**Who and why**
- Contractors and farm co-operatives who spray rice in small, wet paddies that a tractor can't enter. They fly and repair their own machines.
- Product: a petrol-engined unmanned helicopter that sprays crops, flown by radio 1 to 3 m above the plants.

**What it must do**
- Carry 10.8 kg (106 N) of spray liquid.
- Spray at 3 bar, at least 1 litre a minute in all, over a swath of 4 m or more.
- Fly for 15 minutes on one filling of fuel, fully loaded at take-off, at up to 35 °C near sea level.
- Start in the field with nothing but what is on board.
- If the engine stops, the rotor must keep turning and the pilot must keep control of heading.

**Size and mass**
- No more than 30 kg without fuel and liquid, so that two people can lift it.
- With main blades folded or off, fit a van space 2.3 m long, 1.4 m wide and 0.8 m high.
- Stand on a 15° bank without tipping, with tanks full or empty.

**Surroundings and upkeep**
- Dust, rain, mud, petrol and farm chemicals; rinsed after each day's work.
- Main blades, landing gear and spray tanks must be replaceable beside the field with hand tools. Drive repairs may wait for the workshop.

**Must fit**
- Flight electronics run from 11.1 V packs. Operators' packs and chargers have XT60 plugs.

**Making**
- 100 machines a year.
- The maker is a small machine and sheet-metal shop. Nothing may depend on an injection mould, a die-casting die or a press tool.
- Assembly is by a few fitters at benches.

## Design

**1. Lifting 38 kg on a hot day**

I allow 26 kg for the empty machine. With 10.8 kg of liquid and 1.2 kg of fuel it takes off at 38 kg, or 373 N.

- A 2.15 m rotor sweeps 3.63 m². At 35 °C the ideal hover power is 373^1.5 / √(2 × 1.15 × 3.63) = 2.5 kW. At an assumed efficiency of 0.6 that is 4.2 kW.
- An 80 cc opposed twin gives 5.8 kW at 9,100 rpm. Hot air takes about 6%, the drive 5% and the tail 0.4 kW, which leaves about 4.8 kW.
- A 1.8 m rotor would pack smaller, but needs 4.2 × 2.15 / 1.8 = 5.0 kW. It loses.

**2. From 9,100 to 1,350 rpm between two plates**

The frame is two 3 mm plates of 6061, 110 mm apart inside, joined by bars and milled blocks. The crank stands upright, so no bevel gears are needed.

- One gear stage of 6.75 with a 19-tooth, module 1.25 pinion needs a 160 mm wheel. It doesn't fit.
- I use a 25 mm toothed belt, 30 to 50 teeth, then gears of 19 and 77 teeth: 50/30 × 77/19 = 6.75.
- Peak layshaft torque is 0.95 × 6.1 × 50/30 = 9.7 N m, so the teeth carry 9.7 / 0.0119 = 815 N. Over 15 mm of face that is 815 / (15 × 1.25 × 0.31) = 140 MPa at mean torque, moderate for case-hardened 16MnCr5.
- The mast sees a mean of 39 N m at full throttle. Its shoulder lifts the frame through a 51104 thrust bearing; two 6004 bearings guide it.
- The engine slides in 3 mm slots to tension the belt.

**3. Keeping heading when the engine stops**

The main pulley drives the layshaft through freewheels. The tail belt starts from the layshaft, beyond them, so a windmilling rotor still turns the tail. Each freewheel is rated at 9.3 N m, just under the 9.7 N m peak, so there are two. That peak is a mean over each turn: both cylinders fire together, so the pulses on teeth and freewheels must be worked out. Above 18.6 N m the freewheels must grow.

**4. A head for 5.2 kN per blade**

- Each 450 g carbon blade pulls 0.45 × 0.58 × 141² = 5.2 kN. A 51101 thrust bearing in each 7075 grip passes this to a 12 mm steel spindle. Its M8 end screw sees 5,200 / 36.6 = 142 MPa from the blade alone. The grip's pull, preload, fatigue and the spindle's bending have still to be calculated before release.
- The spindle teeters 6.6° each way between rubber dampers. A rigid hub has fewer pieces, but sends the blades' flapping moments into the mast. A stabiliser bar would duplicate the gyros.
- Three servos move the swashplate. Each gives 2.1 / 0.025 = 84 N continuously and 204 N stalled. Together they hold 3 × 84 / 2 × 0.042 = 5.3 N m per blade continuously, against an estimated 2 to 5 N m still to be tested; a blade that tests above 5.3 N m needs stronger servos. They are geared for 0.2 s per 60°. The same motor geared for 0.15 s draws the same current, but gives 1.6 N m and holds only 4.0 N m per blade. Whether 0.2 s is quick enough to steer with is to be tested.

**5. A tail clear of the main blades**

- The tail shaft lies 1,330 mm behind the mast: 1,330 − 1,076 − 208 = 46 mm fore and aft between the circles that the blades' tip corners sweep.
- At peak torque the tail pushes 39 / 1.33 = 29 N. In the 40 × 1.5 mm boom this makes 29 × 1,125 / 1,683 = 19 MPa at the rear saddle, even without the struts.
- A 10 mm belt with a quarter twist runs inside the boom. A shaft with two bevel boxes would add oil and seals to look after.
- The pitch slider needs an estimated 85 N, which takes 85 × 0.025 × 30/57 = 1.12 N m at the servo. Geared for 0.14 s per 60°, the servo gives 1.22 / 0.025 × 57/30 = 93 N continuously and 228 N stalled. The slider's load is to be measured; above 93 N it needs a stronger servo. The same motor geared for 0.08 s draws the same current, but gives only 53 N continuously. Whether 0.14 s is quick enough to hold the heading in gusts is to be tested.

**6. Liquid that leaves without upsetting the balance**

Two 5.4 litre tanks stand beside the frame, centred 45 mm behind the mast. Emptying them moves the balance by 10.8 × 45 / 38 = 13 mm. A belly tank would sit among the hot silencers. The engine and a 3 kg starter battery ahead of the mast balance the tail.

**7. Spray and skids**

Each tank feeds its own pump and a 0.6 litre a minute nozzle. The nozzles are 1,120 mm apart on a 1,196 mm boom. Runners 524 mm apart stand on skid feet, which reach 141 mm ahead of the mast. The empty machine balances an estimated 2 mm ahead of the mast. With the centre of mass 500 mm up, the machine starts to tip forward at atan(139/500) = 15.5°.

**8. Starting and power**

- A 12 V gear motor drives the crank through 17 and 95 teeth and a roller clutch: 0.45 × 95/17 = 2.5 N m steady, 8.9 N m at peak. Cold starting is to be tested.
- The 5 Ah, 11.1 V pack supplies 10.7 A with all loads at their ratings: 28 minutes. Each branch has its own fuse, so a stalled servo can't black out the computer.
- A servo turns the carburettor's throttle by equal 25 mm arms, with 0.25 N m continuously.
- The control board's plugs sit inside a gasketed box; leads leave by glands. Looms are braided and tied to plates and boom. Ignition leads are screened, and the fuel line has a heat braid.

**9. Making 100 a year**

- Side plates, trays, shroud: laser-cut. Folded sheet is 5052, which bends without cracking.
- Blocks, clamps: milled, with seats that face one way cut in one set-up. Grips: turned, then milled.
- Shafts: turned; mast, layshaft, tail shaft and blade spindle are also hardened and ground.
- Main and clutch pulleys: sawn from toothed bar. Gears: hobbed.
- Skids and guard: bent tube.
- Tanks: rotationally moulded HDPE, with generous corner radii.
- Hood: vacuum-formed ABS, with walls that lean for release.
- Electronics box: printed ASA; the paint to seal its layers isn't in the model yet.
- Head dampers: compression-moulded rubber.
- Bought: engine, ignition, silencers, blades, servos, bearings, belts, pumps, nozzles, batteries, sensors, radio.

**10. Assembly and service**

1. Build gearbox and engine on the bench.
2. Screw bars, gearbox and engine to the port plate, with the fuel tank held between foam pads.
3. Drop both endless belts over the free shaft ends; add the upper bearing blocks and starboard plate.
4. Fit arches, exhaust, rails, runners and spray boom.
5. Fit swashplate, servos and head.
6. Draw the tail belt through the boom; close the tail housing round its shaft.
7. Fit electronics, struts, batteries and wiring, then tanks and hood. Blades go on last.

One bolt frees a main blade. Wing nuts under the shelf and lock nuts inside the frame free a tank's hoops. Screws hold the skids; the exhaust runs under the arches, so it comes off before an arch does.

**11. Check against the brief**

- Liquid, 10.8 kg: 2 × 5.4 litres, full to the neck, if the walls keep to 3 mm. Thicker ones need a larger mould. Hot lift to be tested.
- Spray, 3 bar and 1 litre a minute: 1.2 litres a minute by ratings, but these are for 12 V and the pack gives 11.1 V. To be tested on a low pack; under 3 bar, the pumps need a 12 V converter.
- Swath, 4 m: to be tested; it depends on downwash.
- Flight, 15 minutes: to be tested. At 0.6 kg/kWh and 5 kW, 1.2 kg of fuel lasts 24 minutes.
- On-board start: equipped; to be tested.
- Heading after engine failure: drive provided; to be tested.
- Mass, 30 kg: met on the 26 kg estimate; to be weighed.
- Van space: met at 2.02 × 1.20 × 0.76 m, blades folded aft at 4.5° of pitch.
- Bank, 15°: not shown, as 15.5° rests on an estimated centre of mass. Once that is measured, the front feet may have to move forward.
- Weather and rinsing: to be tested.
- Petrol and farm chemicals: not shown. Petrol attacks ABS and ASA, so hood and box need a proven coating or another plastic.
- Field replacement: met for blades and skids. To be tested for tanks, as the lock nut of each front hoop is reached through a window in the side plate.
- 11.1 V and XT60: met.
- 100 a year without barred tooling: met.

Trade-offs I accept: the starter battery is partly ballast. The main belt loops round the mast, so a new one means taking off the head, swashplate and mast block as well as the upper bearing blocks, whose bearings are bonded in.

The model below still has two faults that I don't accept, as they could hurt someone. Each must be put right before release:

1. The tail belt passes little more than 1 mm from the boom's bore and could chafe through. The boom, with the saddles, clamps and tail block that are bored to fit it, must grow until its bore clears the belt's measured swing.
2. There is no rotor brake. The layshaft needs one, at some cost in mass, that stops the coasting blades before anyone walks up and can't grip in flight. Its torque, its heat and the way it is worked have still to be settled.

design.py (build123d, millimetres) builds the pieces and their assembly, and ends with product, the parts list, where each made piece names the folder of its shop programs. Its other words: bodies: what moves as one, the first standing still; joins: how the copies of a body hold; joints: a tree, each at 0 in the pose drawn; loops: pins that close a linkage; couples: gears, screws, belts and cables; order: each copy with the way it comes from, and how far; show: about six seconds of the product at work; bends: pressed aside as the other moves; carries: the load of its use; yearly: how many are made in a year; spec: the ratings, loads, sizes and flows of such a product; drives: what moves each axis; tools: tool points with their payload; balances: it walks, flies, swims or balances; harnesses: wires and cables with their ends, holds and runs, cut to length. Part 1 of 5:

FILE: design.py
"""Petrol crop-spraying helicopter. +x starboard, +y nose, z up; the origin is on the floor under the mast."""
import math
from collections import defaultdict
from contextlib import contextmanager
from functools import cache

from build123d import *

# Frame; places on the side plates are (y, z)
HALF, PLATE_T = 55, 3  # inner half width
OUTSIDE = HALF + PLATE_T
FRAME_LOW, FRAME_TOP, FRAME_REAR, FRAME_NOSE = 247, 497, -228, 468
PLATE_OUTLINE = [(-242, FRAME_LOW, 4), (205, FRAME_LOW, 20), (235, 268, 20), (FRAME_NOSE, 268, 8), (FRAME_NOSE, 348, 12), (228, FRAME_TOP, 12),
                 (-205, FRAME_TOP, 10), (FRAME_REAR, 448, 10), (FRAME_REAR, 282, 6), (-242, 268, 6)]
PLATE_WINDOWS = [[(94, 283, 4), (211, 283, 4), (211, 410, 4), (94, 410, 4)],  # cylinder and shroud
                 [(-140, 294, 10), (42, 294, 10), (42, 344, 10), (-140, 344, 10)],  # fuel level
                 [(-208, 305, 6), (-168, 305, 6), (-168, 342, 6), (-208, 342, 6)],
                 [(-182, 357, 3), (-76, 357, 6), (-76, 424, 4), (-122, 390, 10)],
                 [(-214, 366, 4), (-196, 366, 6), (-146, 394, 8), (-146, 440, 8), (-190, 440, 8), (-190, 392, 5), (-214, 392, 4)],
                 [(-44, 396, 8), (80, 396, 8), (80, 430, 8), (-44, 430, 8)],
                 [(32, 444, 8), (120, 444, 8), (120, 478, 8), (32, 478, 8)],
                 [(296, 296, 8), (450, 296, 8), (450, 338, 8), (345, 392, 8), (296, 392, 8)]]  # battery bay
BAR, BAR_HOLE_X, FRAME_THREAD = 12, 28, 11  # square cross bars; depth of the M4 threads behind the plates
SHELF_BARS, PACK_BARS, BATTERY_BARS = [(-95, 253), (5, 253)], [(-219, 291), (-159, 291)], [(300, 277), (458, 277)]
HOOD_BARS, FUEL_BAR, HANGER_BAR, SENSOR_BAR = [(215, 488), (345, 412)], (59, 310), (-180, 253), (-181, 454)
SPACER_D, SPACERS = 10, [(-219, 352), (-150, 488), (95, 488), (262, 278)]
BLOCK_Z, BLOCK_T, BLOCK_W, BLOCK_SCREW = 472, 12, 40, 8  # blocks that steady layshaft and clutch shaft
DECK_Z, DECK_Y, DECK_SCREWS, TOWER_D, TOWER_TOP = 485, (-72, 72), (-55, 0, 55), 50, 524
HOOD_LOW, HOOD_T, HOOD_POSTS = 365, 1.6, (50, 80)
HOOD_ROWS = [(105, 148, 546), (170, 165, 556), (240, 174, 550), (310, 168, 528), (380, 136, 484), (440, 86, 428), (482, 26, 378)]  # y, half width, crest
HOOD_FULL, DIMPLE_D, DIMPLE_SLOPE = 3.3, 14, 45
PAD = (80, 12, 3)
FUEL_TANK, FUEL_Y, FUEL_Z, FUEL_R, FUEL_NECK = (104, 200, 91), -50, 262, 12, (34, -76, 9)  # 1.6 litres; neck: diameter, y, height
FUEL_FILLER_L, FUEL_OUTLET = 14, (33, 17)  # outlet: x, height
FUEL_VALVE, FUEL_INLET_X = (-198, FUEL_Z + FUEL_OUTLET[1]), 10  # the tank is filled from outside, through a valve in the port plate
FUEL_VENT = (-32, -80)  # on the tank's top; its hose takes air and overflow down the port leg

# Skids
ARCH_Y, ARCH_Z, ARCH_R, LEG_ANGLE, TRACK = (-220, 120), 236, 165, 68, 524
SKID_D, SKID_WALL, RUNNER_Z = 18, 2, 12.5
RUNNER_PATH, RUNNER_R = [(0, -255, 0), (0, 215, 0), (0, 256, 68)], 75
FOOT_FLOOR, FOOT_BOLT, FOOT_SET, FOOT_TOP = 11, 25, 16, 14
RAIL_D, RAIL_UP, RAIL_FLOOR, RAIL_SET = 12, 110, 11, 21  # RAIL_UP: along the leg from the runner
SADDLE_T, SADDLE_SCREW, SADDLE_SIDE, SADDLE_RISE = 12, 14.5, 12, 21

# Drive
LAY_Y, ENGINE_Y, ENGINE_Z = -60, 150, 320
MODULE, GEAR_TEETH, PINION_TEETH, BACKLASH = 1.25, 77, 19, 0.1
START_MODULE, START_TEETH, START_PINION_TEETH = 1, 95, 17
STARTER_OFF = START_MODULE * (START_TEETH + START_PINION_TEETH) / 2
BELT_PITCH, BELT_BACK, CORD_RISE = 5, 1.7, 0.57  # HTD 5M belt
GROOVE_R, GROOVE_DEPTH, GROOVE_FLARE, TIP_R = 1.6, 2.2, 6, 0.48  # HTD 5M pulley groove
CLUTCH_TEETH, MAIN_TEETH, DRIVE_TEETH, TAIL_TEETH = 30, 50, 20, 17
BELT_FACES = {CLUTCH_TEETH: (0, 29.5), MAIN_TEETH: (0.5, 31), DRIVE_TEETH: (-6, 6), TAIL_TEETH: (-6, 6)}  # where each pulley's teeth begin and end
MAIN_BELT_Z, MAIN_BELT_W, TAIL_BELT_W, BELT_SLOT = 442.5, 25, 10, 3  # the engine slides in slots to tension its belt, the boom in its saddles
CASE_Z, CASE_H, CASE_FLOOR, LID_T, CASE_BEAMS = 356, 46, 15, 12, (LAY_Y, 36)
CASE_SIDE_Z, LID_SCREWS, LID_DOWELS = (8, 26), [(-48, 36), (48, 36), (-29, LAY_Y), (29, LAY_Y)], [(-46, LAY_Y), (46, LAY_Y)]
GEAR_Z, LID_Z = CASE_Z + CASE_FLOOR, CASE_Z + CASE_H
GEAR_PIN, GEAR_HOLES_R, DRIVE_PIN, PULLEY_HUB, DRAIN_Z = 24, 30, 11.5, 14.5, 17
LAY_FOOT_D, LAY_PINION_D, LAY_COLLAR_D = 10, 11.98, 14
MAST_D, MAST_Z, MAST_TOP, LAY_Z, MAIN_PULLEY_Z = 20, 359, 660, 363, 439
MAST_SHOULDER, MAST_SEAT_TOP, MAST_SLIDE_D, TAIL_JOURNAL_D, TAIL_SLIDE_D, KEYWAY = (28, 10), TOWER_TOP + 12, 19.96, 8.006, 7.96, (4, 7.8)
THRUST_Z = DECK_Z + 8
MOUNT_Z, MOUNT_T, MOUNT_SIDE, ENGINE_FEET, ENGINE_TOPS = 270, 12, (-30, 0, 30), (22, 25), (24, 27)
STARTER_PLATE_Z, STARTER_PLATE_T, STARTER_SCREW, ENGINE_POSTS, ENGINE_POST_D = 352, 4, 12.5, (46, 42), 12
ENGINE_BOSS, START_BEARING_Z, START_PIN = 43, 358, 3.2
CRANK_PILOT, CRANK_THREAD, CLUTCH_FOOT_D, CLUTCH_FLATS = 8, 12, 22, (19, 7, 17)  # flats: across, from, to
START_GEAR_Z, START_PINION_Z, FAN_Z, CLUTCH_SHAFT_Z, CLUTCH_Z, BELL_Z = 365.5, 360, 382, 398, 424, 439
FAN_D, FAN_VANES, CLUTCH_D, CLUTCH_GAP, CLUTCH_SCREW_R, BELL_SCREW_R = 100, 12, 68, 0.25, 15, 17
FAN_WASHER_D, FAN_WASHER_T = 20, 2
SHROUD, SHROUD_T, SHROUD_INLET, SHROUD_POSTS, SHROUD_POST, SEAM = (113, 54), 1, 72, (100, ENGINE_POSTS[1]), 50, 0.2  # half length and half width
BAFFLE_Y, BAFFLE_KNEE, BAFFLE_LIP, BAFFLE_FLANGE, FINS_X = 31.5, 45, 10, 18, 48
CARB_Y, CARB_SCREW, THROTTLE_Y, THROTTLE_SERVO_Y = ENGINE_Y + 35, 15, 21, 268
TIMING_Z, TIMING_D, TIMING_PITCH, TIMING_REACH, TIMING_TAIL = 346.5, 6, 0.75, 26, 6  # the ignition's pickup, in the crankcase over the carburettor
PORT_X, PORT_Z, PORT_SCREW, FLANGE_T, HEADER_D, HEADER_R = 75, 284, 17, 4, 20, 45
SILENCER_X, SILENCER_Y, SILENCER_Z, SILENCER_D, HANGER_T = 30, -125, 187, 50, 3

# Rotor head
HUB_Z, HUB_DROP, HUB_BOLT, AZIMUTH, PITCH = 678, 66, 28, 5, 4.5
HUB_SLIT, HUB_PINCH, HUB_BORE, DAMPER_D = 28, (15, -60), 16, 22
TEETER_BUSH, TEETER_CAP_D, TEETER = (18, 20, 8, 1), 22, 6.6  # bush: bore, outside, length under the flange, flange
ROTOR_R, CHORD, ROOT_T, ROOT_HALF, BLADE_BOLT, BLADE_BOLT_D = 1075, 80, 12.5, 20, 115, 10
HUB_HALF, DAMPER_L, GRIP_ROOT, GRIP_SHOULDER, SPINDLE_HALF, GRIP_FLAT = 27, 10, 29, 55, 77, 17
GRIP_BORE, BACKING_T, ROOT_PLAY = 28.4, 5, 0.1
HUB_BODY, GRIP_D, GRIP_PAD, GRIP_FORK, GRIP_CHEEK, GRIP_END = (20, 15), 36, 56, 93, 103, 131
PITCH_ARM, ARM_SCREWS = 42, (40, 50)
SWASH_Z, SWASH_R, SWASH_STEP, COLLAR_SCREW = 573, 50, 7, -18
SWASH_SCREW_R, SNAP_RING = 31, (38.8, 43.4, 1.5, -12)  # SW 40: groove, outside, thickness, height of its upper face
SCISSOR_PIVOT, SCISSOR_BALL, SCISSOR_SCREW, SCISSOR_PIN = (6, 67, 525), 40, (8, 53), (5, 16)
SCISSOR_BORE, SCISSOR_PLAY = 5.03, 0.2  # the eyes' bore and end play before hard anodising, which takes 0.03 off each
DRIVER_PIVOT, DRIVER_ARM, DRIVER_BALL = (14.5, -48), 32, 38
SERVO_Z, SERVO_AT, HORN, BRACKET_SCREW = 524, [(30, 1), (150, -1), (270, 1)], 25, (12, 16.5)  # azimuth and hand of each swash servo
SERVO_MID, SERVO_HOLES, SERVO_WINDOW, HORN_FACE = 10, (24, 5), (40.6, 20.6), 15  # standard 40 x 20 servo, holes 48 x 10
BALL_RISE, ROD_END = 5.5, 18  # M3 rod ends: lever face to ball centre, centre to the shank's end

# Tail
BOOM_D, BOOM_WALL, BOOM_Z, BOOM_Y = 40, 1.5, 424, (-115, -1296)
BOOM_SADDLES, BOOM_CAP_SCREW, BOOM_SIDE_Z = (-130, -205), 27, (-21, -8)
CLAMP_W, CLAMP_PAD, CLAMP_HOLE, EAR, SLIT, PINCH_DROP = 12, 27, 11, 8, 2, 33
BOX_Y, BOX_CLAMP, RECEIVER_Y, ANTENNA_Y, GUARD_CLAMP_Y = -290, 40, -440, -790, -1093
STRUT_D, EYE_T, EYE_NECK, EYE_LONG = 10, 4, 14, 36
TAIL_Y, TAIL_HUB_X, TAIL_LEAN, TAIL_PITCH, TAIL_LAG = -1330, 80, 13, 5, 18
TAIL_R, TAIL_CHORD, TAIL_ROOT_T, TAIL_BOLT, TAIL_BOLT_D, TAIL_FLAT = 205, 44, 5, 48, 5, 8
TAIL_GRIP_D, TAIL_GRIP_BORE, TAIL_FORK, TAIL_CHEEK, TAIL_GRIP_END, TAIL_ROOT_HALF = 17.5, 13.2, 37, 42, 55, 9
TAIL_SHOULDER, TAIL_BACKING_T, TAIL_END_PLAY = 19, 1.5, 0.2  # inside the tail grips
TAIL_HALF, TAIL_PLATE_T, TAIL_BLOCK_L, TAIL_SCREWS, POST_BACK, POST_SCREW = 24, 7, 30, (8, 16), 30, 8
TAIL_BLOCK_Y = BOOM_Y[1] + TAIL_BLOCK_L / 2
TAIL_ARM, TAIL_LINK, YOKE_HALF, TAIL_PIN = 16, 30, 6.5, 12
YOKE_X = TAIL_HUB_X - TAIL_ARM * math.sin(math.radians(TAIL_PITCH)) - TAIL_LINK
RING_X = YOKE_X - 7.5
LEVER_HALF, LEVER_L, LEVER_T, LEVER_W, LEVER_SLOT, TAIL_SERVO = 24, 57, 4, 12, 0.8, (-47, -1278, 412)
GUARD_D, GUARD_R, GUARD_DROP = 8, 20, 29
GUARD_PATH = [(0, GUARD_CLAMP_Y + 8, BOOM_Z - GUARD_DROP), (0, -1185, BOOM_Z - GUARD_DROP), (0, -1308, 170), (0, TAIL_Y - POST_BACK, 170), (0, TAIL_Y - POST_BACK, BOOM_Z + 15)]

# Sprayer
TANK, TANK_X, TANK_Y, TANK_Z, TANK_R, TANK_WALL = (120, 210, 250), 138, -45, 228, 28, 3  # 5.4 litres
NECK_D, NECK_LEAN, NECK_L, FILLER_L, LUG = 54, 15, 15, 26, (-8, 192, 44, 18, 8)  # lug: x, height, width, thickness, how far it stands out
HOOP_D, HOOP_OFF, SHELF_T, SHELF_R, SHELF_W, SHELF_L, SHELF_TOP, SHELF_SCREW_Z = 4, 41, 3, 4, 120, 150, 285, 277
SHELF_CORNER, SHELF_HOLE, HOOP_X = 8, 22, TANK_X + TANK[0] / 2 + HOOP_D / 2 - OUTSIDE
BUFFERS = [(TANK_Y - 60, 445), (TANK_Y + 60, 445)]
SPRAY_D, SPRAY_RISE, SPRAY_HALF, NOZZLE_X, MOUNT_SET = 10, 54, 598, 560, 11
PUMP_D, PUMP_RISE, PUMP_Y, PUMP_PORT = 32, 25, -85, 36

# Electrics
BOX, BOX_WALL, BOX_FLOOR, BOX_SPLIT, BOX_SCREWS, BOX_CORNER, GASKET = (90, 136, 57), 2.5, 3, 51, (39.5, 62.5), (34, 57), (2, 1.4)  # gasket: free and squeezed
BOARD, BOARD_Z, BOARD_POSTS = (84, 130, 1.6), 10, [(s * x, y) for x, y in ((28, 60), (37, -21), (28, -60)) for s in (-1, 1)]
BOARD_INLET = [(6, -21), (13.2, -21)]  # where the pack's lead is soldered in
GLAND_D, GLAND_Z = 12, 40
GLANDS = {"port": (180, -44, 6.5), "starboard": (0, 44, 6.5), "pack": (0, -21, 7.5), "front": (90, -23, 5), "rear": (270, 0, 5)}  # the way each faces, its place along that wall, and the bore that it is tightened to
SENSOR, GEL_PAD = (40, 30, 16), (10, 30, 6)  # inertial unit
RECEIVER, RECEIVER_PADS, TRAY_T = (56, 80, 24), 21, 2
ANTENNA_D, ANTENNA_POSTS, ANTENNA_POST, ANTENNA_SCREW_R = 90, (24, 11), 40, 39
BATTERY, BATTERY_POLE, PACK = (87, 150, 105), (23, -66), (96, 48, 40)  # the starter battery in the nose balances tail and tanks
SWITCH_AT = (-25, 24)  # on the box's port wall
IGNITION_AT, IGNITION_SCREW, CABLE_HOLE = (252, 410), 36, (311, 410)
LOOM_Z, LOOM_TIES, THROTTLE_TIE, STARTER_TIE, FUEL_TIE, TIE_HOLE = 465, (180, -32, -160), (226, 345), (284, 364), (41, -15), 6

X, Y, Z = Vector(1, 0, 0), Vector(0, 1, 0), Vector(0, 0, 1)
SIDES = (-1, 1)
UP = (Align.CENTER, Align.CENTER, Align.MIN)
COARSE = {3: 0.5, 4: 0.7, 5: 0.8, 6: 1, 8: 1.25, 10: 1.5}
CORE = {3: 2.5, 4: 3.3, 5: 4.2, 6: 5, 8: 6.8, 10: 8.5}
LEAD_IN = 0.4
EDGE_BREAK, BRUSHED_EDGE = 0.3, 0.2  # cut edges that a hand meets: chamfered on plate, brushed on thin sheet
TIGHT, EASY = 0.024, 0.02  # bearing seats: under size (N7; half of it for thin rings and in the grips), or over size (H7) where the inner ring is the tight one
SNUG, FIRM, SLIP = 0.005, 0.018, 0.03  # journals over size for bearings (k5) and CSK12 freewheels (n6); play of pinned hubs and pivots
DRIVING = 0.045  # the freewheels' seats in aluminium are this far under size (S7), so that they still drive when warm


# ---------------------------------------------------------------- sketches and features

def at(point, z=Z, x=None):
    return Plane(point, x_dir=x, z_dir=z).location


def spot(place, *point):
    return (place * Pos(*point)).position


def heading(place, *way):
    return spot(place, *way) - place.position


def polar(r, angle):
    return r * math.cos(math.radians(angle)), r * math.sin(math.radians(angle))


def corners(x, y, *rest):
    return [(-x, -y, *rest), (x, -y, *rest), (x, y, *rest), (-x, y, *rest)]


def circle_of(r, count, z, start=45):
    return [(*polar(r, start + 360 * k / count), z) for k in range(count)]


def rounded_line(points, radii, closed=False):
    """Straights through the points, with an arc at each corner that has a radius."""
    points, stops = [Vector(p) for p in points], []
    for k, (p, r) in enumerate(zip(points, radii)):
        if not r:
            stops.append((p,))
            continue
        a, b = (points[k - 1] - p).normalized(), (points[(k + 1) % len(points)] - p).normalized()
        half = math.acos(a.dot(b)) / 2
        stops.append((p + a * r / math.tan(half), p + (a + b).normalized() * (r / math.sin(half) - r), p + b * r / math.tan(half)))
    edges = []
    for here, after in zip(stops, stops[1:] + stops[:closed]):
        if len(here) == 3:
            edges.append(Edge.make_three_point_arc(*here))
        if (after[0] - here[-1]).length > 1e-6:
            edges.append(Edge.make_line(here[-1], after[0]))
    return Wire(edges)


def outline(points, plane=Plane.XY):
    """A sketch through corners (u, v) or (u, v, radius)."""
    return plane * Face(rounded_line([p[:2] for p in points], [p[2] if len(p) > 2 else 0 for p in points], True))


def half_section(steps, ease=LEAD_IN):
    """The sketch of a turned piece: corners (diameter, z), up the outside and down the bore. Square outer corners get a lead-in."""
    points, eased = [Vector(d / 2, z) for d, z in steps], []
    for before, p, after in zip(points[-1:] + points, points, points[1:] + points[:1]):
        a, b = before - p, after - p
        if p.X and ease and abs(a.dot(b)) < 1e-9 and b.cross(a).Z > 0 and min(a.length, b.length) > 2.4 * ease:
            eased += [p + a.normalized() * ease, p + b.normalized() * ease]
        else:
            eased.append(p)
    return outline([(p.X, p.Y) for p in eased], Plane.XZ)


def ring_section(bore, d, z0, z1, ease=LEAD_IN):
    return half_section([(bore, z0), (d, z0), (d, z1), (bore, z1)], ease)


def boss(d, points, way, length, mode=Mode.ADD):
    with Locations(*[at(p, way) for p in points]):
        Cylinder(d / 2, length, align=UP, mode=mode)


def holes(d, points, way, depth):
    boss(d, points, way, depth, Mode.SUBTRACT)


def tapped(m, points, way, depth):
    """Blind threads; the core hole runs three pitches on."""
    holes(m, points, way, depth)
    holes(CORE[m], points, way, depth + 3 * COARSE[m])


def seats(d, points, way, depth):
    """Fitting bores with a lead-in."""
    holes(d, points, way, depth)
    with Locations(*[at(p, way) for p in points]):
        Cone(d / 2 + LEAD_IN, d / 2 - LEAD_IN, 2 * LEAD_IN, align=UP, mode=Mode.SUBTRACT)


def block(xs, ys, zs, mode=Mode.ADD):
    with Locations((sum(xs) / 2, sum(ys) / 2, sum(zs) / 2)):
        Box(*(abs(b - a) for a, b in (xs, ys, zs)), mode=mode)


def frame_threads(places):
    """M4 threads for the side plates' screws, at each (y, z) of both ends."""
    for s in SIDES:
        tapped(4, [(s * HALF, y, z) for y, z in places], X * -s, FRAME_THREAD)


def pinch(screw_y, slit_from=0):
    """A slit toward -Y, and the holes of the M4 screw that draws it shut."""
    block((-SLIT / 2, SLIT / 2), (screw_y - 20, slit_from), (-50, 50), Mode.SUBTRACT)
    holes(4.5, [(0, screw_y, 0)], X, EAR)
    holes(4, [(0, screw_y, 0)], -X, EAR)


def ears(screw_y):
    return outline([(-EAR, screw_y - 5, 2), (EAR, screw_y - 5, 2), (EAR, 0), (-EAR, 0)])


def blend_ears(sketch, screw_y, r):
    fillet([v for v in sketch.vertices() if abs(abs(v.X) - EAR) < 1e-6 and screw_y < v.Y < 0], r)


def bent_tube(points, radius, d, wall=0):
    path = rounded_line(points, [0] + [radius] * (len(points) - 2) + [0])
    with BuildPart() as tube:
        with BuildSketch(Plane(points[0], z_dir=Vector(points[1]) - Vector(points[0]))):
            Circle(d / 2)
            if wall:
                Circle(d / 2 - wall, mode=Mode.SUBTRACT)
        sweep(path=path)
    return tube.part


def plain_ring(bore, d, length, ease=0):
    with BuildPart() as ring:
        revolve(ring_section(bore, d, 0, length, ease), Axis.Z)
    return ring.part


def tooth_outline(module, teeth):
    """A 20 degree involute wheel, drawn a little past its tips; a tooth stands on +X."""
    pitch_r = module * teeth / 2
    base, root, tip = pitch_r * math.cos(math.radians(20)), pitch_r - 1.25 * module, pitch_r + 1.05 * module
    involute = lambda r: math.degrees(math.tan(a := math.acos(min(base / r, 1))) - a)
    half = lambda r: 90 / teeth - math.degrees(BACKLASH / 2 / pitch_r) - involute(r) + involute(pitch_r)
    foot, edges = root + 0.3 * module, []
    heel = half(foot) + math.degrees(0.2 * module / root)
    for mid in (360 * k / teeth for k in range(teeth)):
        up, down = ([polar(r, mid + s * half(r)) for r in (foot, pitch_r, tip)][::-s] for s in SIDES)
        edges += [Edge.make_line(polar(root, mid - heel), up[0]), Edge.make_three_point_arc(*up), Edge.make_line(up[2], down[0]), Edge.make_three_point_arc(*down),
                  Edge.make_line(down[2], polar(root, mid + heel)), Edge.make_line(polar(root, mid + heel), polar(root, mid + 360 / teeth - heel))]
    return Face(Wire(edges))


def pulley_d(teeth):
    return round(teeth * BELT_PITCH / math.pi - 2 * CORD_RISE, 2)


def pulley_outline(teeth):
    """HTD 5M: round-bottomed grooves with flared flanks and rounded tips; a tooth stands on +X."""
    rim, edges = pulley_d(teeth) / 2, []
    flank, inward = Vector(polar(1, GROOVE_FLARE)), Vector(polar(1, GROOVE_FLARE + 90))
    bottom = Vector(rim - GROOVE_DEPTH, 0)
    foot = bottom + (X + inward) * GROOVE_R
    low = foot + inward * TIP_R
    centre = low + flank * (math.sqrt((rim - TIP_R) ** 2 - low.dot(inward) ** 2) - low.dot(flank))
    side = [foot, centre - inward * TIP_R, centre + (centre.normalized() - inward).normalized() * TIP_R, centre.normalized() * rim]
    groove = [*(Vector(p.X, -p.Y) for p in side[::-1]), bottom, *side]
    for k in range(teeth):
        p = [q.rotate(Axis.Z, 360 * (k + 0.5) / teeth) for q in (*groove, Vector(polar(rim, 180 / teeth)), groove[0].rotate(Axis.Z, 360 / teeth))]
        edges += [Edge.make_three_point_arc(*p[:3]), Edge.make_line(*p[2:4]), Edge.make_three_point_arc(*p[3:6]), Edge.make_line(*p[5:7]),
                  Edge.make_three_point_arc(*p[6:9]), Edge.make_three_point_arc(*p[8:])]
    return Face(Wire(edges))


def aerofoil(z, lead, chord, thick, land):
    """A blade's section at the radius z, its leading edge at X = lead: NACA four-digit, symmetric, on edges that are land thick."""
    shares = [(1 - math.cos(math.pi * k / 14)) / 2 for k in range(15)]
    naca = lambda u: 5 * (0.2969 * math.sqrt(u) - 0.126 * u - 0.3516 * u ** 2 + 0.2843 * u ** 3 - 0.1036 * u ** 4)
    swell = lambda u: (naca(0.01 + 0.99 * u) - naca(0.01) * (1 - u)) / 0.8
    faces = [[Vector(lead - chord * u, s * (land / 2 + (thick - land) * swell(u)), z) for u in shares] for s in SIDES]
    return Face(Wire([Edge.make_spline(faces[0], parameters=shares), Edge.make_line(faces[0][-1], faces[1][-1]),
                      Edge.make_spline(faces[1], parameters=shares), Edge.make_line(faces[1][0], faces[0][0])]))


# ---------------------------------------------------------------- frame

CROSS_BARS = [*SHELF_BARS, *PACK_BARS, *BATTERY_BARS, *HOOD_BARS, FUEL_BAR, SENSOR_BAR]
SADDLE_HOLES = [(y + s * SADDLE_SIDE, ARCH_Z + SADDLE_RISE) for y in ARCH_Y for s in SIDES]
BOOM_HOLES = [(y, BOOM_Z + z) for y in BOOM_SADDLES for z in BOOM_SIDE_Z]
CASE_HOLES = [(y, CASE_Z + z) for y in CASE_BEAMS for z in CASE_SIDE_Z]
MOUNT_HOLES = [(ENGINE_Y + y, MOUNT_Z + MOUNT_T / 2) for y in MOUNT_SIDE]
BLOCK_HOLES = [(y + s * BLOCK_SCREW, BLOCK_Z + BLOCK_T / 2) for y in (LAY_Y, ENGINE_Y) for s in SIDES]
DECK_HOLES = [(y, (DECK_Z + FRAME_TOP) / 2) for y in DECK_SCREWS]
FRAME_HOLES = [*CROSS_BARS, HANGER_BAR, *SPACERS, *BOOM_HOLES, *CASE_HOLES, *MOUNT_HOLES, *BLOCK_HOLES, *DECK_HOLES]
ENGINE_SLOTS = MOUNT_HOLES + BLOCK_HOLES[2:]
SHELF_HOLES = [(y, SHELF_SCREW_Z) for y, _ in SHELF_BARS]
IGNITION_HOLES = [(IGNITION_AT[0], IGNITION_AT[1] + s * IGNITION_SCREW) for s in SIDES]
TIE_HOLES = [(y, LOOM_Z + s * TIE_HOLE) for y in LOOM_TIES for s in SIDES] + [(y + s * TIE_HOLE, z) for y, z in (THROTTLE_TIE, STARTER_TIE) for s in SIDES]
HOOP_HOLES = [(TANK_Y + s * HOOP_OFF, TANK_Z + TANK[2] + HOOP_D / 2) for s in SIDES]


@cache
def make_side_plate():
    """X is the machine's y, Y its z."""
    servo_z = ENGINE_Z + SERVO_MID
    with BuildPart() as plate:
        with BuildSketch():
            add(outline(PLATE_OUTLINE))
            add([outline(w) for w in PLATE_WINDOWS], mode=Mode.SUBTRACT)
            with Locations((THROTTLE_SERVO_Y, servo_z)):
                RectangleRounded(SERVO_WINDOW[1], SERVO_WINDOW[0], 1.5, mode=Mode.SUBTRACT)
            with Locations(*[p for p in FRAME_HOLES if p not in ENGINE_SLOTS], *SADDLE_HOLES, *BUFFERS, *TIE_HOLES, *HOOP_HOLES):
                Circle(4.5 / 2, mode=Mode.SUBTRACT)
            with Locations(*ENGINE_SLOTS):
                SlotCenterToCenter(BELT_SLOT, 4.5, mode=Mode.SUBTRACT)
            with Locations(FUEL_VALVE):
                Circle(8.4 / 2, mode=Mode.SUBTRACT)
            with Locations((LAY_Y, CASE_Z + DRAIN_Z)):
                Circle(7 / 2, mode=Mode.SUBTRACT)
            with Locations(CABLE_HOLE):
                Circle(14 / 2, mode=Mode.SUBTRACT)
        extrude(amount=PLATE_T)
        holes(4, SHELF_HOLES + IGNITION_HOLES, Z, PLATE_T)  # for clinch studs
        holes(3, [(THROTTLE_SERVO_Y + y, servo_z + z) for z, y in corners(*SERVO_HOLES)], Z, PLATE_T)
    return plate.part


@cache
def make_cross_bar():
    with BuildPart() as bar:
        Box(2 * HALF, BAR, BAR)
        frame_threads([(0, 0)])
        holes(4, [(s * BAR_HOLE_X, 0, -BAR / 2) for s in SIDES], Z, BAR)
    return bar.part


def tapped_post(d, length):
    with BuildPart() as post:
        revolve(ring_section(0, d, -length / 2, length / 2), Axis.Z)
        for s in SIDES:
            tapped(4, [(0, 0, s * length / 2)], Z * -s, FRAME_THREAD)
    return post.part


@cache
def make_frame_spacer():
    return tapped_post(SPACER_D, 2 * HALF)


def bearing_bridge(plan, screws=()):
    """Holds a 6001 from above"""
    with BuildPart() as bridge:
        extrude(outline(plan), BLOCK_T, Z)
        seats(28 + EASY, [(0, 0, 0)], Z, 8)
        holes(22, [(0, 0, 0)], Z, BLOCK_T)
        frame_threads([(s * BLOCK_SCREW, BLOCK_T / 2) for s in SIDES])
        if screws:
            holes(4.5, screws, Z, BLOCK_T)
    return bridge.part


@cache
def make_bearing_block():
    end = BLOCK_SCREW + 5
    return bearing_bridge([(-HALF, -end), (-36, -end, 10), (0, -BLOCK_W / 2 - 1, 40), (36, -end, 10), (HALF, -end),
                           (HALF, end), (36, end, 10), (0, BLOCK_W / 2 + 1, 40), (-36, end, 10), (-HALF, end)])


@cache
def make_clutch_bridge():
    """Centres itself on the clutch shaft and is screwed to the engine's four posts, so that engine and top bearing slide as one to tension the belt."""
    x, y = (size + ENGINE_POST_D / 2 for size in ENGINE_POSTS)
    quarter = [(HALF, BLOCK_SCREW + 5), (x, BLOCK_SCREW + 11, 7), (x, y, 6), (x - 14, y, 6), (24, BLOCK_W / 2, 12)]
    half = [(u, -v, *r) for u, v, *r in quarter[::-1]] + quarter
    return bearing_bridge(half + [(-u, -v, *r) for u, v, *r in half], corners(*ENGINE_POSTS))


def servo_place(azimuth, hand):
    """A swash servo looks at the mast, and its horn ends under the swashplate's ball."""
    return Rot(0, 0, azimuth) * at((SWASH_R + BALL_RISE + HORN_FACE, hand * HORN, SERVO_Z), -X, Y * -hand)


def bracket_place(azimuth, hand):
    return Rot(0, 0, azimuth) * at((SWASH_R + BALL_RISE + HORN_FACE, hand * (HORN - SERVO_MID), FRAME_TOP), Z, Y)


BRACKET_FEET = [spot(bracket_place(*a), s * BRACKET_SCREW[0], BRACKET_SCREW[1], 0) for a in SERVO_AT for s in SIDES]
SCISSOR_FEET = [Vector(s * SCISSOR_SCREW[0], SCISSOR_SCREW[1], FRAME_TOP) for s in SIDES]


@cache
def make_mast_block():
    """The deck: a 51104 takes the lift, packed in grease between a lip seal below and the sealed 6004 in the tower."""
    thick, top = FRAME_TOP - DECK_Z, TOWER_TOP - DECK_Z
    with BuildPart() as deck:
        extrude(outline([(-HALF, DECK_Y[0], 4), (HALF, DECK_Y[0], 4), (HALF, DECK_Y[1], 4), (-HALF, DECK_Y[1], 4)]), thick, Z)
        boss(TOWER_D, [(0, 0, 0)], Z, top)
        seats(42 + EASY, [(0, 0, top)], -Z, 12)
        seats(38 - TIGHT, [(0, 0, 0)], Z, 7)  # lip seal 28 x 38 x 7
        holes(35.4, [(0, 0, 0)], Z, THRUST_Z + 10 - DECK_Z)  # the housing washer finds its own centre
        holes(30, [(0, 0, 0)], Z, top)
        holes(4, [(p.X, p.Y, 0) for p in BRACKET_FEET + SCISSOR_FEET], Z, thick)
        frame_threads([(y, thick / 2) for y in DECK_SCREWS])
    return deck.part


@cache
def make_foam_pad():
    with BuildPart() as pad:
        extrude(outline(corners(PAD[0] / 2, PAD[1] / 2, 2)), PAD[2], Z)
    return pad.part


def tray(width, bars):
    half = (bars[1][0] - bars[0][0]) / 2
    with BuildPart() as plate:
        with BuildSketch():
            RectangleRounded(width, 2 * half + BAR, 4)
            RectangleRounded(36, 2 * half - 28, 8, mode=Mode.SUBTRACT)
        extrude(amount=TRAY_T)
        holes(4.5, corners(BAR_HOLE_X, half), Z, TRAY_T)
    return plate.part


@cache
def make_battery_tray():
    return tray(BATTERY[0], BATTERY_BARS)


@cache
def make_pack_tray():
    return tray(PACK[0], PACK_BARS)


def fuel_tank_body(inset=0):
    neck_d, neck_y, neck_h = FUEL_NECK
    with BuildPart() as body:
        with Locations((0, 0, FUEL_TANK[2] / 2)):
            Box(*(size - 2 * inset for size in FUEL_TANK))
        fillet(body.edges(), FUEL_R - inset)
        boss(neck_d - 2 * inset, [(0, neck_y + FUEL_R, FUEL_TANK[2] - FUEL_R)], Z, neck_h + FUEL_R - inset)
        fillet(body.edges(Select.NEW), 2 + inset)
    return body.part


@cache
def make_fuel_tank():
    neck_d, neck_y, neck_h = FUEL_NECK
    outer, room = fuel_tank_body(), fuel_tank_body(TANK_WALL)
    with BuildPart() as tank:
        add(outer)
        add(room, mode=Mode.SUBTRACT)
        holes(25, [(0, neck_y + FUEL_R, FUEL_TANK[2] + neck_h)], -Z, 2 * TANK_WALL)
        holes(8, [(FUEL_OUTLET[0], FUEL_TANK[1] / 2, FUEL_OUTLET[1])], -Y, 2 * TANK_WALL)
        holes(8, [(FUEL_INLET_X, -FUEL_TANK[1] / 2, FUEL_OUTLET[1])], Y, 2 * TANK_WALL)
        holes(8, [(*FUEL_VENT, FUEL_TANK[2])], -Z, 2 * TANK_WALL)
    return tank.part


def hood_section(y, half, crest):
    """An arch across the machine; it runs 10 on under the hood's rim, still leaning outward."""
    high, lean = crest - HOOD_LOW, 0.17
    turns = [math.radians(a) for a in (1, 5, 13, 25, 38, 52, 65, 77, 86)]
    rises = [high * math.sin(t) ** (2 / HOOD_FULL) for t in turns]
    side = [(half + 10 * lean, -10), *(((half - lean * h) * math.cos(t) ** (2 / HOOD_FULL), h) for t, h in zip(turns, rises))]
    points = [Vector(x, y, h) for x, h in [*side, (0, high), *((-x, h) for x, h in side[::-1])]]
    return Face(Wire([Edge.make_spline(points, parameters=[0, 1.2, 2.5, *range(4, 19), 19.5, 20.8, 22]), Edge.make_line(points[-1], points[0])]))


HOOD_SEATS = [(s * BAR_HOLE_X, y, z + BAR / 2 + post - HOOD_LOW) for (y, z), post in zip(HOOD_BARS, HOOD_POSTS) for s in SIDES]


@cache
def hood_body(inset=0):
    """The hood's skin as a solid, or its inside; four dimples sit on the posts. z = 0 is the rim."""
    rows = []
    for k, (y, half, crest) in enumerate(HOOD_ROWS):
        a, b = HOOD_ROWS[max(k - 1, 0)], HOOD_ROWS[min(k + 1, len(HOOD_ROWS) - 1)]
        across, down = (inset * (math.hypot(1, slope) + slope * (k == 0)) for slope in ((b[i] - a[i]) / (b[0] - a[0]) for i in (1, 2)))
        rows.append((y - inset, half - inset / 2, crest - inset / 2) if b[0] == y else (y - inset * (k == 0), half - across, crest - down))
    slope, rise = math.tan(math.radians(DIMPLE_SLOPE)), 50
    floor_r = DIMPLE_D / 2 + inset * math.tan(math.radians(45 - DIMPLE_SLOPE / 2))
    with BuildPart() as body:
        loft([hood_section(*row) for row in rows])
        with Locations(*[(x, y, z + HOOD_T - inset) for x, y, z in HOOD_SEATS]):
            Cone(floor_r, floor_r + slope * rise, rise, align=UP, mode=Mode.SUBTRACT)
        split(bisect_by=Plane.XY.offset(-4 * inset))
    return body.part


@cache
def make_hood():
    skin, room = hood_body(), hood_body(HOOD_T)
    with BuildPart() as hood:
        add(skin)
        add(room, mode=Mode.SUBTRACT)
        holes(4.5, HOOD_SEATS, Z, 2 * HOOD_T)
    return hood.part


# ---------------------------------------------------------------- skids

def leg_place(side, y, up=0):
    """On a leg's axis, up from the runner; Z runs up the leg."""
    way = Vector(-side * math.cos(math.radians(LEG_ANGLE)), 0, math.sin(math.radians(LEG_ANGLE)))
    return at(Vector(side * TRACK / 2, y, RUNNER_Z) + way * up, way, Y.cross(way))


KNEE = (ARCH_Z - RUNNER_Z) / math.sin(math.radians(LEG_ANGLE))
ARCH_PATH = [leg_place(s, 0, up).position for s, up in ((-1, FOOT_FLOOR), (-1, KNEE), (1, KNEE), (1, FOOT_FLOOR))]
RAIL_X, _, RAIL_Z = leg_place(1, 0, RAIL_UP).position
RAIL_L = ARCH_Y[1] - ARCH_Y[0] - 2 * RAIL_FLOOR
SPRAY_Z, CENTRE_HALF, ARM_L = RAIL_Z + SPRAY_RISE, 220, 376


@cache
def make_skid_arch():
    tube = bent_tube(ARCH_PATH, ARCH_R, SKID_D, SKID_WALL)
    with BuildPart() as arch:
        add(tube)
        holes(3.2, [leg_place(s, -SKID_D, FOOT_BOLT).position for s in SIDES], Y, 2 * SKID_D)
    return arch.part


@cache
def make_runner():
    return bent_tube(RUNNER_PATH, RUNNER_R, SKID_D, SKID_WALL)


@cache
def make_arch_saddle():
    with BuildPart() as saddle:
        extrude(outline([(-20, 0.5), (20, 0.5), (20, 27, 5), (-20, 27, 5)], Plane.YZ), SADDLE_T / 2, both=True)
        holes(SKID_D, [(-SADDLE_T, 0, 0)], X, 2 * SADDLE_T)
        holes(4, [(-SADDLE_T / 2, s * SADDLE_SIDE, SADDLE_RISE) for s in SIDES], X, SADDLE_T)
        tapped(4, [(0, s * SADDLE_SCREW, 0.5) for s in SIDES], Z, 10)
    return saddle.part


@cache
def make_arch_cap():
    with BuildPart() as cap:
        extrude(outline([(-20, -0.5), (-20, -8, 1), (-9.5, -8, 3), (-5.5, -13, 6), (5.5, -13, 6), (9.5, -8, 3), (20, -8, 1), (20, -0.5)], Plane.YZ), SADDLE_T / 2, both=True)
        holes(SKID_D, [(-SADDLE_T, 0, 0)], X, 2 * SADDLE_T)
        holes(4.5, [(0, s * SADDLE_SCREW, 0) for s in SIDES], -Z, 8)
    return cap.part


@cache
def make_skid_foot():
    """A tee: the runner passes along Y, the leg stands in the socket."""
    long, socket_top = 21, 36
    with BuildPart() as foot:
        extrude(outline([(-RUNNER_Z, -RUNNER_Z, RUNNER_Z), (RUNNER_Z, -RUNNER_Z, RUNNER_Z), (RUNNER_Z, FOOT_TOP), (-RUNNER_Z, FOOT_TOP)], Plane.XZ), long, both=True)
        boss(24, [(0, 0, FOOT_TOP)], Z, socket_top - FOOT_TOP)
        seats(SKID_D, [(0, long, 0)], -Y, 2 * long)
        seats(SKID_D, [(0, 0, socket_top)], -Z, socket_top - FOOT_FLOOR)
        holes(3.2, [(0, -long, FOOT_BOLT)], Y, 2 * long)
        holes(4, [(0, s * FOOT_SET, 0) for s in SIDES], Z, FOOT_TOP)
    return foot.part


@cache
def make_side_rail():
    return plain_ring(RAIL_D - 3, RAIL_D, RAIL_L)


@cache
def make_rail_clamp():
    """Pinches the leg along Z and takes the rail's end along Y."""
    screw_y, socket_end = -17, 28
    with BuildPart() as clamp:
        with BuildSketch() as plan:
            Circle(12.5)
            add(ears(screw_y))
            add(outline([(-9, 0), (9, 0), (9, socket_end, 1), (-9, socket_end, 1)]))
            fillet([v for v in plan.vertices() if 5 < abs(v.Y) < 12], 6)
        extrude(amount=11, both=True)
        seats(SKID_D, [(0, 0, 11)], -Z, 22)
        holes(RAIL_D, [(0, socket_end, 0)], -Y, socket_end - RAIL_FLOOR)
        holes(4, [(0, RAIL_SET, 0)], -Z, 11)
        pinch(screw_y)
    return clamp.part


# ---------------------------------------------------------------- gearbox and belt drive

def case_plan():
    """Round the main gear in front, with a beam to the side plates at each end."""
    with BuildSketch() as plan:
        Circle(HALF - 0.5)
        side = [(HALF, CASE_BEAMS[1] + 7), (HALF, CASE_BEAMS[1] - 7), (40, 0), (36, LAY_Y + 34), (HALF, LAY_Y + 7), (HALF, LAY_Y - 7), (26, LAY_Y - 7, 10), (14, LAY_Y - 22, 16)]
        add(outline(side + [(-x, *rest) for x, *rest in side[::-1]]))
        fillet([v for v in plan.vertices() if abs(math.hypot(v.X, v.Y) - HALF + 0.5) < 1e-4 and abs(v.Y) > 1], 7)
    return plan.sketch


@cache
def make_gear_case():
    """Holds 30 ml of 75W-90 gear oil, into which both wheels dip."""
    plan = case_plan()
    with BuildPart() as case:
        extrude(plan, CASE_H, Z)
        holes(102, [(0, 0, CASE_FLOOR)], Z, CASE_H)
        holes(34, [(0, LAY_Y, CASE_FLOOR)], Z, CASE_H)
        for y, d, width in ((0, 42, 12), (LAY_Y, 26, 8)):  # 6004, 6000
            seats(d + EASY, [(0, y, CASE_FLOOR)], -Z, width)
            holes(d - 6, [(0, y, CASE_FLOOR)], -Z, width + 1)
        tapped(4, [(x, y, CASE_H) for x, y in LID_SCREWS], -Z, FRAME_THREAD)
        tapped(6, [(-HALF, LAY_Y, DRAIN_Z)], X, FRAME_THREAD)
        holes(CORE[6], [(-HALF, LAY_Y, DRAIN_Z)], X, HALF - 16)  # oil drain
        seats(4.98, [(x, y, CASE_H) for x, y in LID_DOWELS], -Z, 10)
        frame_threads([(y, z) for y in CASE_BEAMS for z in CASE_SIDE_Z])
    return case.part


@cache
def make_gear_lid():
    plan = case_plan()
    with BuildPart() as lid:
        extrude(plan, LID_T, Z)
        seats(30 - TIGHT, [(0, 0, 0)], Z, 7)  # lip seal 20 x 30 x 7
        seats(28 + EASY, [(0, LAY_Y, 0)], Z, 8)
        holes(22 - TIGHT, [(0, LAY_Y, 0)], Z, LID_T)  # lip seal 14 x 22 x 3
        holes(22, [(0, 0, 0)], Z, LID_T)
        holes(4.5, LID_SCREWS, Z, LID_T)
        seats(5.02, LID_DOWELS, Z, LID_T)
        holes(8, [(s * GEAR_HOLES_R, 0, 0) for s in SIDES], Z, LID_T)  # speed sensor and oil filler
    return lid.part


@cache
def make_main_gear():
    tip = MODULE * (GEAR_TEETH + 2)
    with BuildPart() as gear:
        revolve(half_section([(MAST_D + SLIP, 0), (26, 0), (26, 1), (28, 2), (tip, 2), (tip, 17), (36, 17), (34, 18), (34, 30), (MAST_D + SLIP, 30)]), Axis.Z)
        extrude(tooth_outline(MODULE, GEAR_TEETH), 40, Z, mode=Mode.INTERSECT)
        holes(18, circle_of(GEAR_HOLES_R, 6, 0, 30), Z, 20)  # the Hall sensor counts these
        holes(6, [(0, -20, GEAR_PIN)], Y, 40)
    return gear.part


@cache
def make_pinion():
    tip, top = MODULE * (PINION_TEETH + 2), LID_Z - GEAR_Z
    with BuildPart() as gear:
        revolve(half_section([(12, 0), (14.5, 0), (14.5, 1), (tip, 1), (tip, 18), (20, 18), (20, top - 1), (16.5, top - 1), (16.5, top), (12, top)]), Axis.Z)
        extrude(tooth_outline(MODULE, PINION_TEETH), 40, Z, mode=Mode.INTERSECT)
        holes(4, [(0, -20, GEAR_PIN)], Y, 40)
    return gear.part


@cache
def make_mast():
    (collar_d, collar_t), shoulder, seat_top, top = MAST_SHOULDER, THRUST_Z - MAST_Z, MAST_SEAT_TOP - MAST_Z, MAST_TOP - MAST_Z
    journal = MAST_D + SNUG
    with BuildPart() as mast:
        revolve(half_section([(0, 0), (journal, 0), (journal, shoulder - collar_t), (collar_d, shoulder - collar_t), (collar_d, shoulder), (journal, shoulder),
                              (journal, seat_top), (MAST_SLIDE_D, seat_top + 1), (MAST_SLIDE_D, top), (0, top)], 0.8), Axis.Z)
        holes(6, [(0, -20, GEAR_Z + GEAR_PIN - MAST_Z)], Y, 40)
        holes(6.1, [(0, -20, HUB_Z - HUB_BOLT - MAST_Z)], Y, 40)
    return mast.part


LAY_STEPS = [(d, low - LAY_Z, high - LAY_Z) for d, low, high in ((LAY_FOOT_D + SNUG, LAY_Z, GEAR_Z), (LAY_PINION_D, GEAR_Z, LID_Z - 1), (12 + SNUG, LID_Z, LID_Z + 8),
                                                                 (LAY_COLLAR_D, LID_Z + 8, MAIN_PULLEY_Z), (12 + FIRM, MAIN_PULLEY_Z, BLOCK_Z - 2), (12 + SNUG, BLOCK_Z - 1, BLOCK_Z + 9))]


@cache
def make_layshaft():
    """Steps down both ways from the collar, against which the lid's bearing and the freewheels stop."""
    with BuildPart() as shaft:
        revolve(half_section([(0, 0), *((d, z) for d, *ends in LAY_STEPS for z in ends), (0, LAY_STEPS[-1][2])], 0.3), Axis.Z)
        holes(4, [(0, -10, GEAR_Z + GEAR_PIN - LAY_Z)], Y, 20)
        holes(3, [(0, -10, BOOM_Z + DRIVE_PIN - LAY_Z)], Y, 20)
    return shaft.part


def pulley_core(teeth):
    return pulley_d(teeth) - 2 * GROOVE_DEPTH - 0.6


def belt_teeth(teeth):
    """A pulley's toothed rim, round its core."""
    low, high = BELT_FACES[teeth]
    extrude(Pos(0, 0, low) * Face(pulley_outline(teeth).outer_wire(), [Wire.make_circle(pulley_core(teeth) / 2 - 0.5)]), high - low, Z)


def tail_belt_pulley(teeth, bore, neck, low):
    """z = 0 is the belt's middle; one flange is turned on, the other is pressed on the hub, behind the cross pin."""
    d, hub = pulley_core(teeth), 20.05
    with BuildPart() as pulley:
        revolve(half_section([(bore, low), (neck, low), (neck, -7.5), (35, -7.5), (35, -6), (d, -6), (d, 6), (hub, 6), (hub, PULLEY_HUB), (bore, PULLEY_HUB)]), Axis.Z)
        belt_teeth(teeth)
        holes(3, [(0, -20, DRIVE_PIN)], Y, 40)
    return pulley.part


@cache
def make_drive_pulley():
    return tail_belt_pulley(DRIVE_TEETH, LAY_COLLAR_D + SLIP, 30, LID_Z + LID_T + 0.5 - BOOM_Z)


@cache
def make_tail_pulley():
    return tail_belt_pulley(TAIL_TEETH, 8 + SLIP, 11, -TAIL_HALF)


@cache
def make_tail_spacer():
    return plain_ring(8.1, 11, TAIL_HALF - PULLEY_HUB, 0.3)


@cache
def make_pulley_flange():
    with BuildPart() as flange:
        revolve(half_section([(20, 0), (35, 0), (35, 2), (24, 2), (24, 3.9), (20, 3.9)]), Axis.Z)
    return flange.part


@cache
def make_main_pulley():
    d, (low, top) = pulley_core(MAIN_TEETH), BELT_FACES[MAIN_TEETH]
    seat = 32 - DRIVING
    with BuildPart() as pulley:
        revolve(half_section([(seat, low), (d, low), (d, top), (seat, top), (seat, top - 10), (26, top - 10), (26, 10), (seat, 10)]), Axis.Z)
        belt_teeth(MAIN_TEETH)
        holes(13, circle_of(27, 9, 0, 20), Z, top)
    return pulley.part


@cache
def make_spacer_ring():
    return plain_ring(12.1, 15.5, 2, LEAD_IN)


# ---------------------------------------------------------------- engine fittings

@cache
def make_engine_mount():
    with BuildPart() as mount:
        extrude(outline(corners(HALF, 36, 2)), MOUNT_T, Z)
        holes(40, [(0, 0, 0)], Z, MOUNT_T)
        holes(5.5, corners(*ENGINE_FEET), Z, MOUNT_T)
        holes(4.5, [(FUEL_TIE[0] + s * TIE_HOLE, FUEL_TIE[1]) for s in SIDES], Z, MOUNT_T)
        frame_threads([(y, MOUNT_T / 2) for y in MOUNT_SIDE])
    return mount.part


@cache
def make_starter_plate():
    """Also the floor of the fan's chamber, open only over the fins."""
    x, y = SHROUD[0] - SHROUD_T - SEAM, SHROUD[1]
    side = [(18, -STARTER_OFF - 18, 10), (30, -y, 6), (x, -y, 1), (x, -BAFFLE_Y, 1), (FINS_X, -BAFFLE_Y, 4), (FINS_X, BAFFLE_Y, 4), (x, BAFFLE_Y, 1), (x, y, 1)]
    with BuildPart() as plate:
        extrude(outline(side + [(-u, *rest) for u, *rest in side[::-1]]), STARTER_PLATE_T, Z)
        holes(ENGINE_BOSS + 0.4, [(0, 0)], Z, STARTER_PLATE_T)
        holes(13.4, [(0, -STARTER_OFF)], Z, STARTER_PLATE_T)
        holes(4.5, corners(*ENGINE_TOPS) + corners(*ENGINE_POSTS) + corners(*SHROUD_POSTS) + [(s * STARTER_SCREW, -STARTER_OFF) for s in SIDES], Z, STARTER_PLATE_T)
    return plate.part


@cache
def make_engine_post():
    return tapped_post(ENGINE_POST_D, BLOCK_Z - STARTER_PLATE_Z - STARTER_PLATE_T)

@cache
def make_starter_gear():
    """Runs on a 6808 round the crankcase's boss, so the roller clutch in its hub passes torque only."""
    tip, seat, skirt = START_MODULE * (START_TEETH + 2), 52 - TIGHT / 2, START_BEARING_Z - START_GEAR_Z
    with BuildPart() as gear:
        revolve(half_section([(seat, skirt), (58, skirt), (58, 2), (tip, 2), (tip, 9), (32, 9), (32, 16), (22 - TIGHT, 16), (22 - TIGHT, 0), (49, 0), (49, skirt + 7), (seat, skirt + 7)]), Axis.Z)
        extrude(tooth_outline(START_MODULE, START_TEETH), 40, Z, both=True, mode=Mode.INTERSECT)
        holes(12, circle_of(37, 12, 0, 15), Z, 10)
    return gear.part


@cache
def make_starter_pinion():
    tip = START_MODULE * (START_PINION_TEETH + 2)
    with BuildPart() as gear:
        revolve(half_section([(6, 0), (13, 0), (13, 6.5), (tip, 6.5), (tip, 15.5), (6, 15.5)]), Axis.Z)
        extrude(tooth_outline(START_MODULE, START_PINION_TEETH), 40, Z, mode=Mode.INTERSECT)
        holes(2.5, [(0, -10, START_PIN)], Y, 20)
    return gear.part


@cache
def make_fan():
    disc, vane = 3, (19, 3, 18)
    with BuildPart() as fan:
        Cylinder(FAN_D / 2, disc, align=UP)
        boss(26, [(0, 0, 0)], Z, CLUTCH_SHAFT_Z - FAN_Z)
        with BuildSketch(Plane.XY.offset(disc)):
            with PolarLocations(FAN_D / 2 - 0.5 - vane[0] / 2, FAN_VANES):
                SlotOverall(*vane[:2])
        extrude(amount=vane[2])
        holes(FAN_WASHER_D + 0.5, [(0, 0, 0)], Z, FAN_WASHER_T)
        seats(12, [(0, 0, FAN_WASHER_T)], Z, 20)
        block((0, KEYWAY[1]), (-KEYWAY[0] / 2, KEYWAY[0] / 2), (0, 20), Mode.SUBTRACT)  # DIN 6885 keyway, 4 wide
    return fan.part


@cache
def make_fan_washer():  # spreads the clutch shaft's clamping force from the crank's narrow shoulder over the fan's hub
    with BuildPart() as washer:
        revolve(ring_section(12.1, FAN_WASHER_D, 0, FAN_WASHER_T, 0), Axis.Z)
        block((0, KEYWAY[1]), (-KEYWAY[0] / 2, KEYWAY[0] / 2), (0, FAN_WASHER_T), Mode.SUBTRACT)  # passes over the key
    return washer.part


def channel(half, depth, t, plane):
    """A sheet's section with both edges folded down; the underside is at 0."""
    return outline([(-half, -depth), (-half + t, -depth), (-half + t, 0, t), (half - t, 0, t), (half - t, -depth), (half, -depth), (half, t, 2 * t), (-half, t, 2 * t)], plane)


def shroud_walls():
    """The front, rear and end walls below their bends, as (along, z). The rear one clears the starter's pinion; the ends reach down past the spark plugs."""
    (x, y), top, floor = (size - SHROUD_T - SEAM for size in SHROUD), -3 * SHROUD_T, SEAM - SHROUD_POST
    under, tongue = -SHROUD_POST - STARTER_PLATE_T, BAFFLE_Y + SHROUD_T
    plug = under + ENGINE_Z - STARTER_PLATE_Z
    sides = ([(x, top), (x, floor)], [(x, top), (x, floor), (17, floor), (17, floor + 3), (10.5, floor + 3), (10.5, floor + 20.5)],
             [(y, top), (y, under), (tongue, under), (tongue, plug - 20), (8, plug - 20), (8, plug + 8)])
    return [side + [(-u, z) for u, z in side[::-1]] for side in sides]


@cache
def make_shroud():
    """A closed chamber round the fan, with an outlet over each cylinder: about 0.045 m3 a second, at 30 m/s between the fins."""
    (long, wide), (front, rear, ends), relief = SHROUD, shroud_walls(), 3 * SHROUD_T
    with BuildPart() as shroud:
        extrude(channel(long, relief, SHROUD_T, Plane.XZ), wide - relief, both=True)
        extrude(channel(wide, relief, SHROUD_T, Plane.YZ), long - relief, both=True)
        for s, wall in zip(SIDES, (rear, front)):
            extrude(outline(wall, Plane.XZ.offset(-s * wide)), SHROUD_T, Y * -s)
            extrude(outline(ends, Plane.YZ.offset(s * long)), SHROUD_T, X * -s)
        chamfer(shroud.edges().filter_by(lambda edge: edge.center().Z < -relief - SEAM and edge.length > 2 * SHROUD_T), BRUSHED_EDGE)
        holes(SHROUD_INLET, [(0, 0)], Z, SHROUD_T)
        holes(ENGINE_POST_D + 0.6, corners(*ENGINE_POSTS), Z, SHROUD_T)
        holes(4.5, corners(*SHROUD_POSTS), Z, SHROUD_T)
    return shroud.part


BAFFLE_X = (ENGINE_POSTS[0] + SHROUD_POSTS[0]) / 2
BAFFLE_HALF, BAFFLE_HOLE = SHROUD[0] - SHROUD_T - SEAM - BAFFLE_X, (SHROUD_POSTS[0] - BAFFLE_X, SHROUD_POSTS[1] - BAFFLE_Y)


@cache
def make_baffle():
    """Keeps the air between the fins down one side of a cylinder, and turns it under to the exhaust port. Y is up, Z away from the fins."""
    t, (back, under) = SHROUD_T, polar(1, 225)
    tip = (back * BAFFLE_LIP - BAFFLE_KNEE, under * BAFFLE_LIP)
    with BuildPart() as baffle:
        extrude(outline([(0, BAFFLE_FLANGE), (0, 0, 2 * t), (-BAFFLE_KNEE, 0, t), tip, (tip[0] + back * t, tip[1] - under * t), (-BAFFLE_KNEE - t * math.tan(math.pi / 8), t, 2 * t),
                         (-t, t, t), (-t, BAFFLE_FLANGE)], Plane.YZ), BAFFLE_HALF, both=True)
        holes(4.5, [(s * BAFFLE_HOLE[0], 0, BAFFLE_HOLE[1]) for s in SIDES], -Y, t)
    return baffle.part
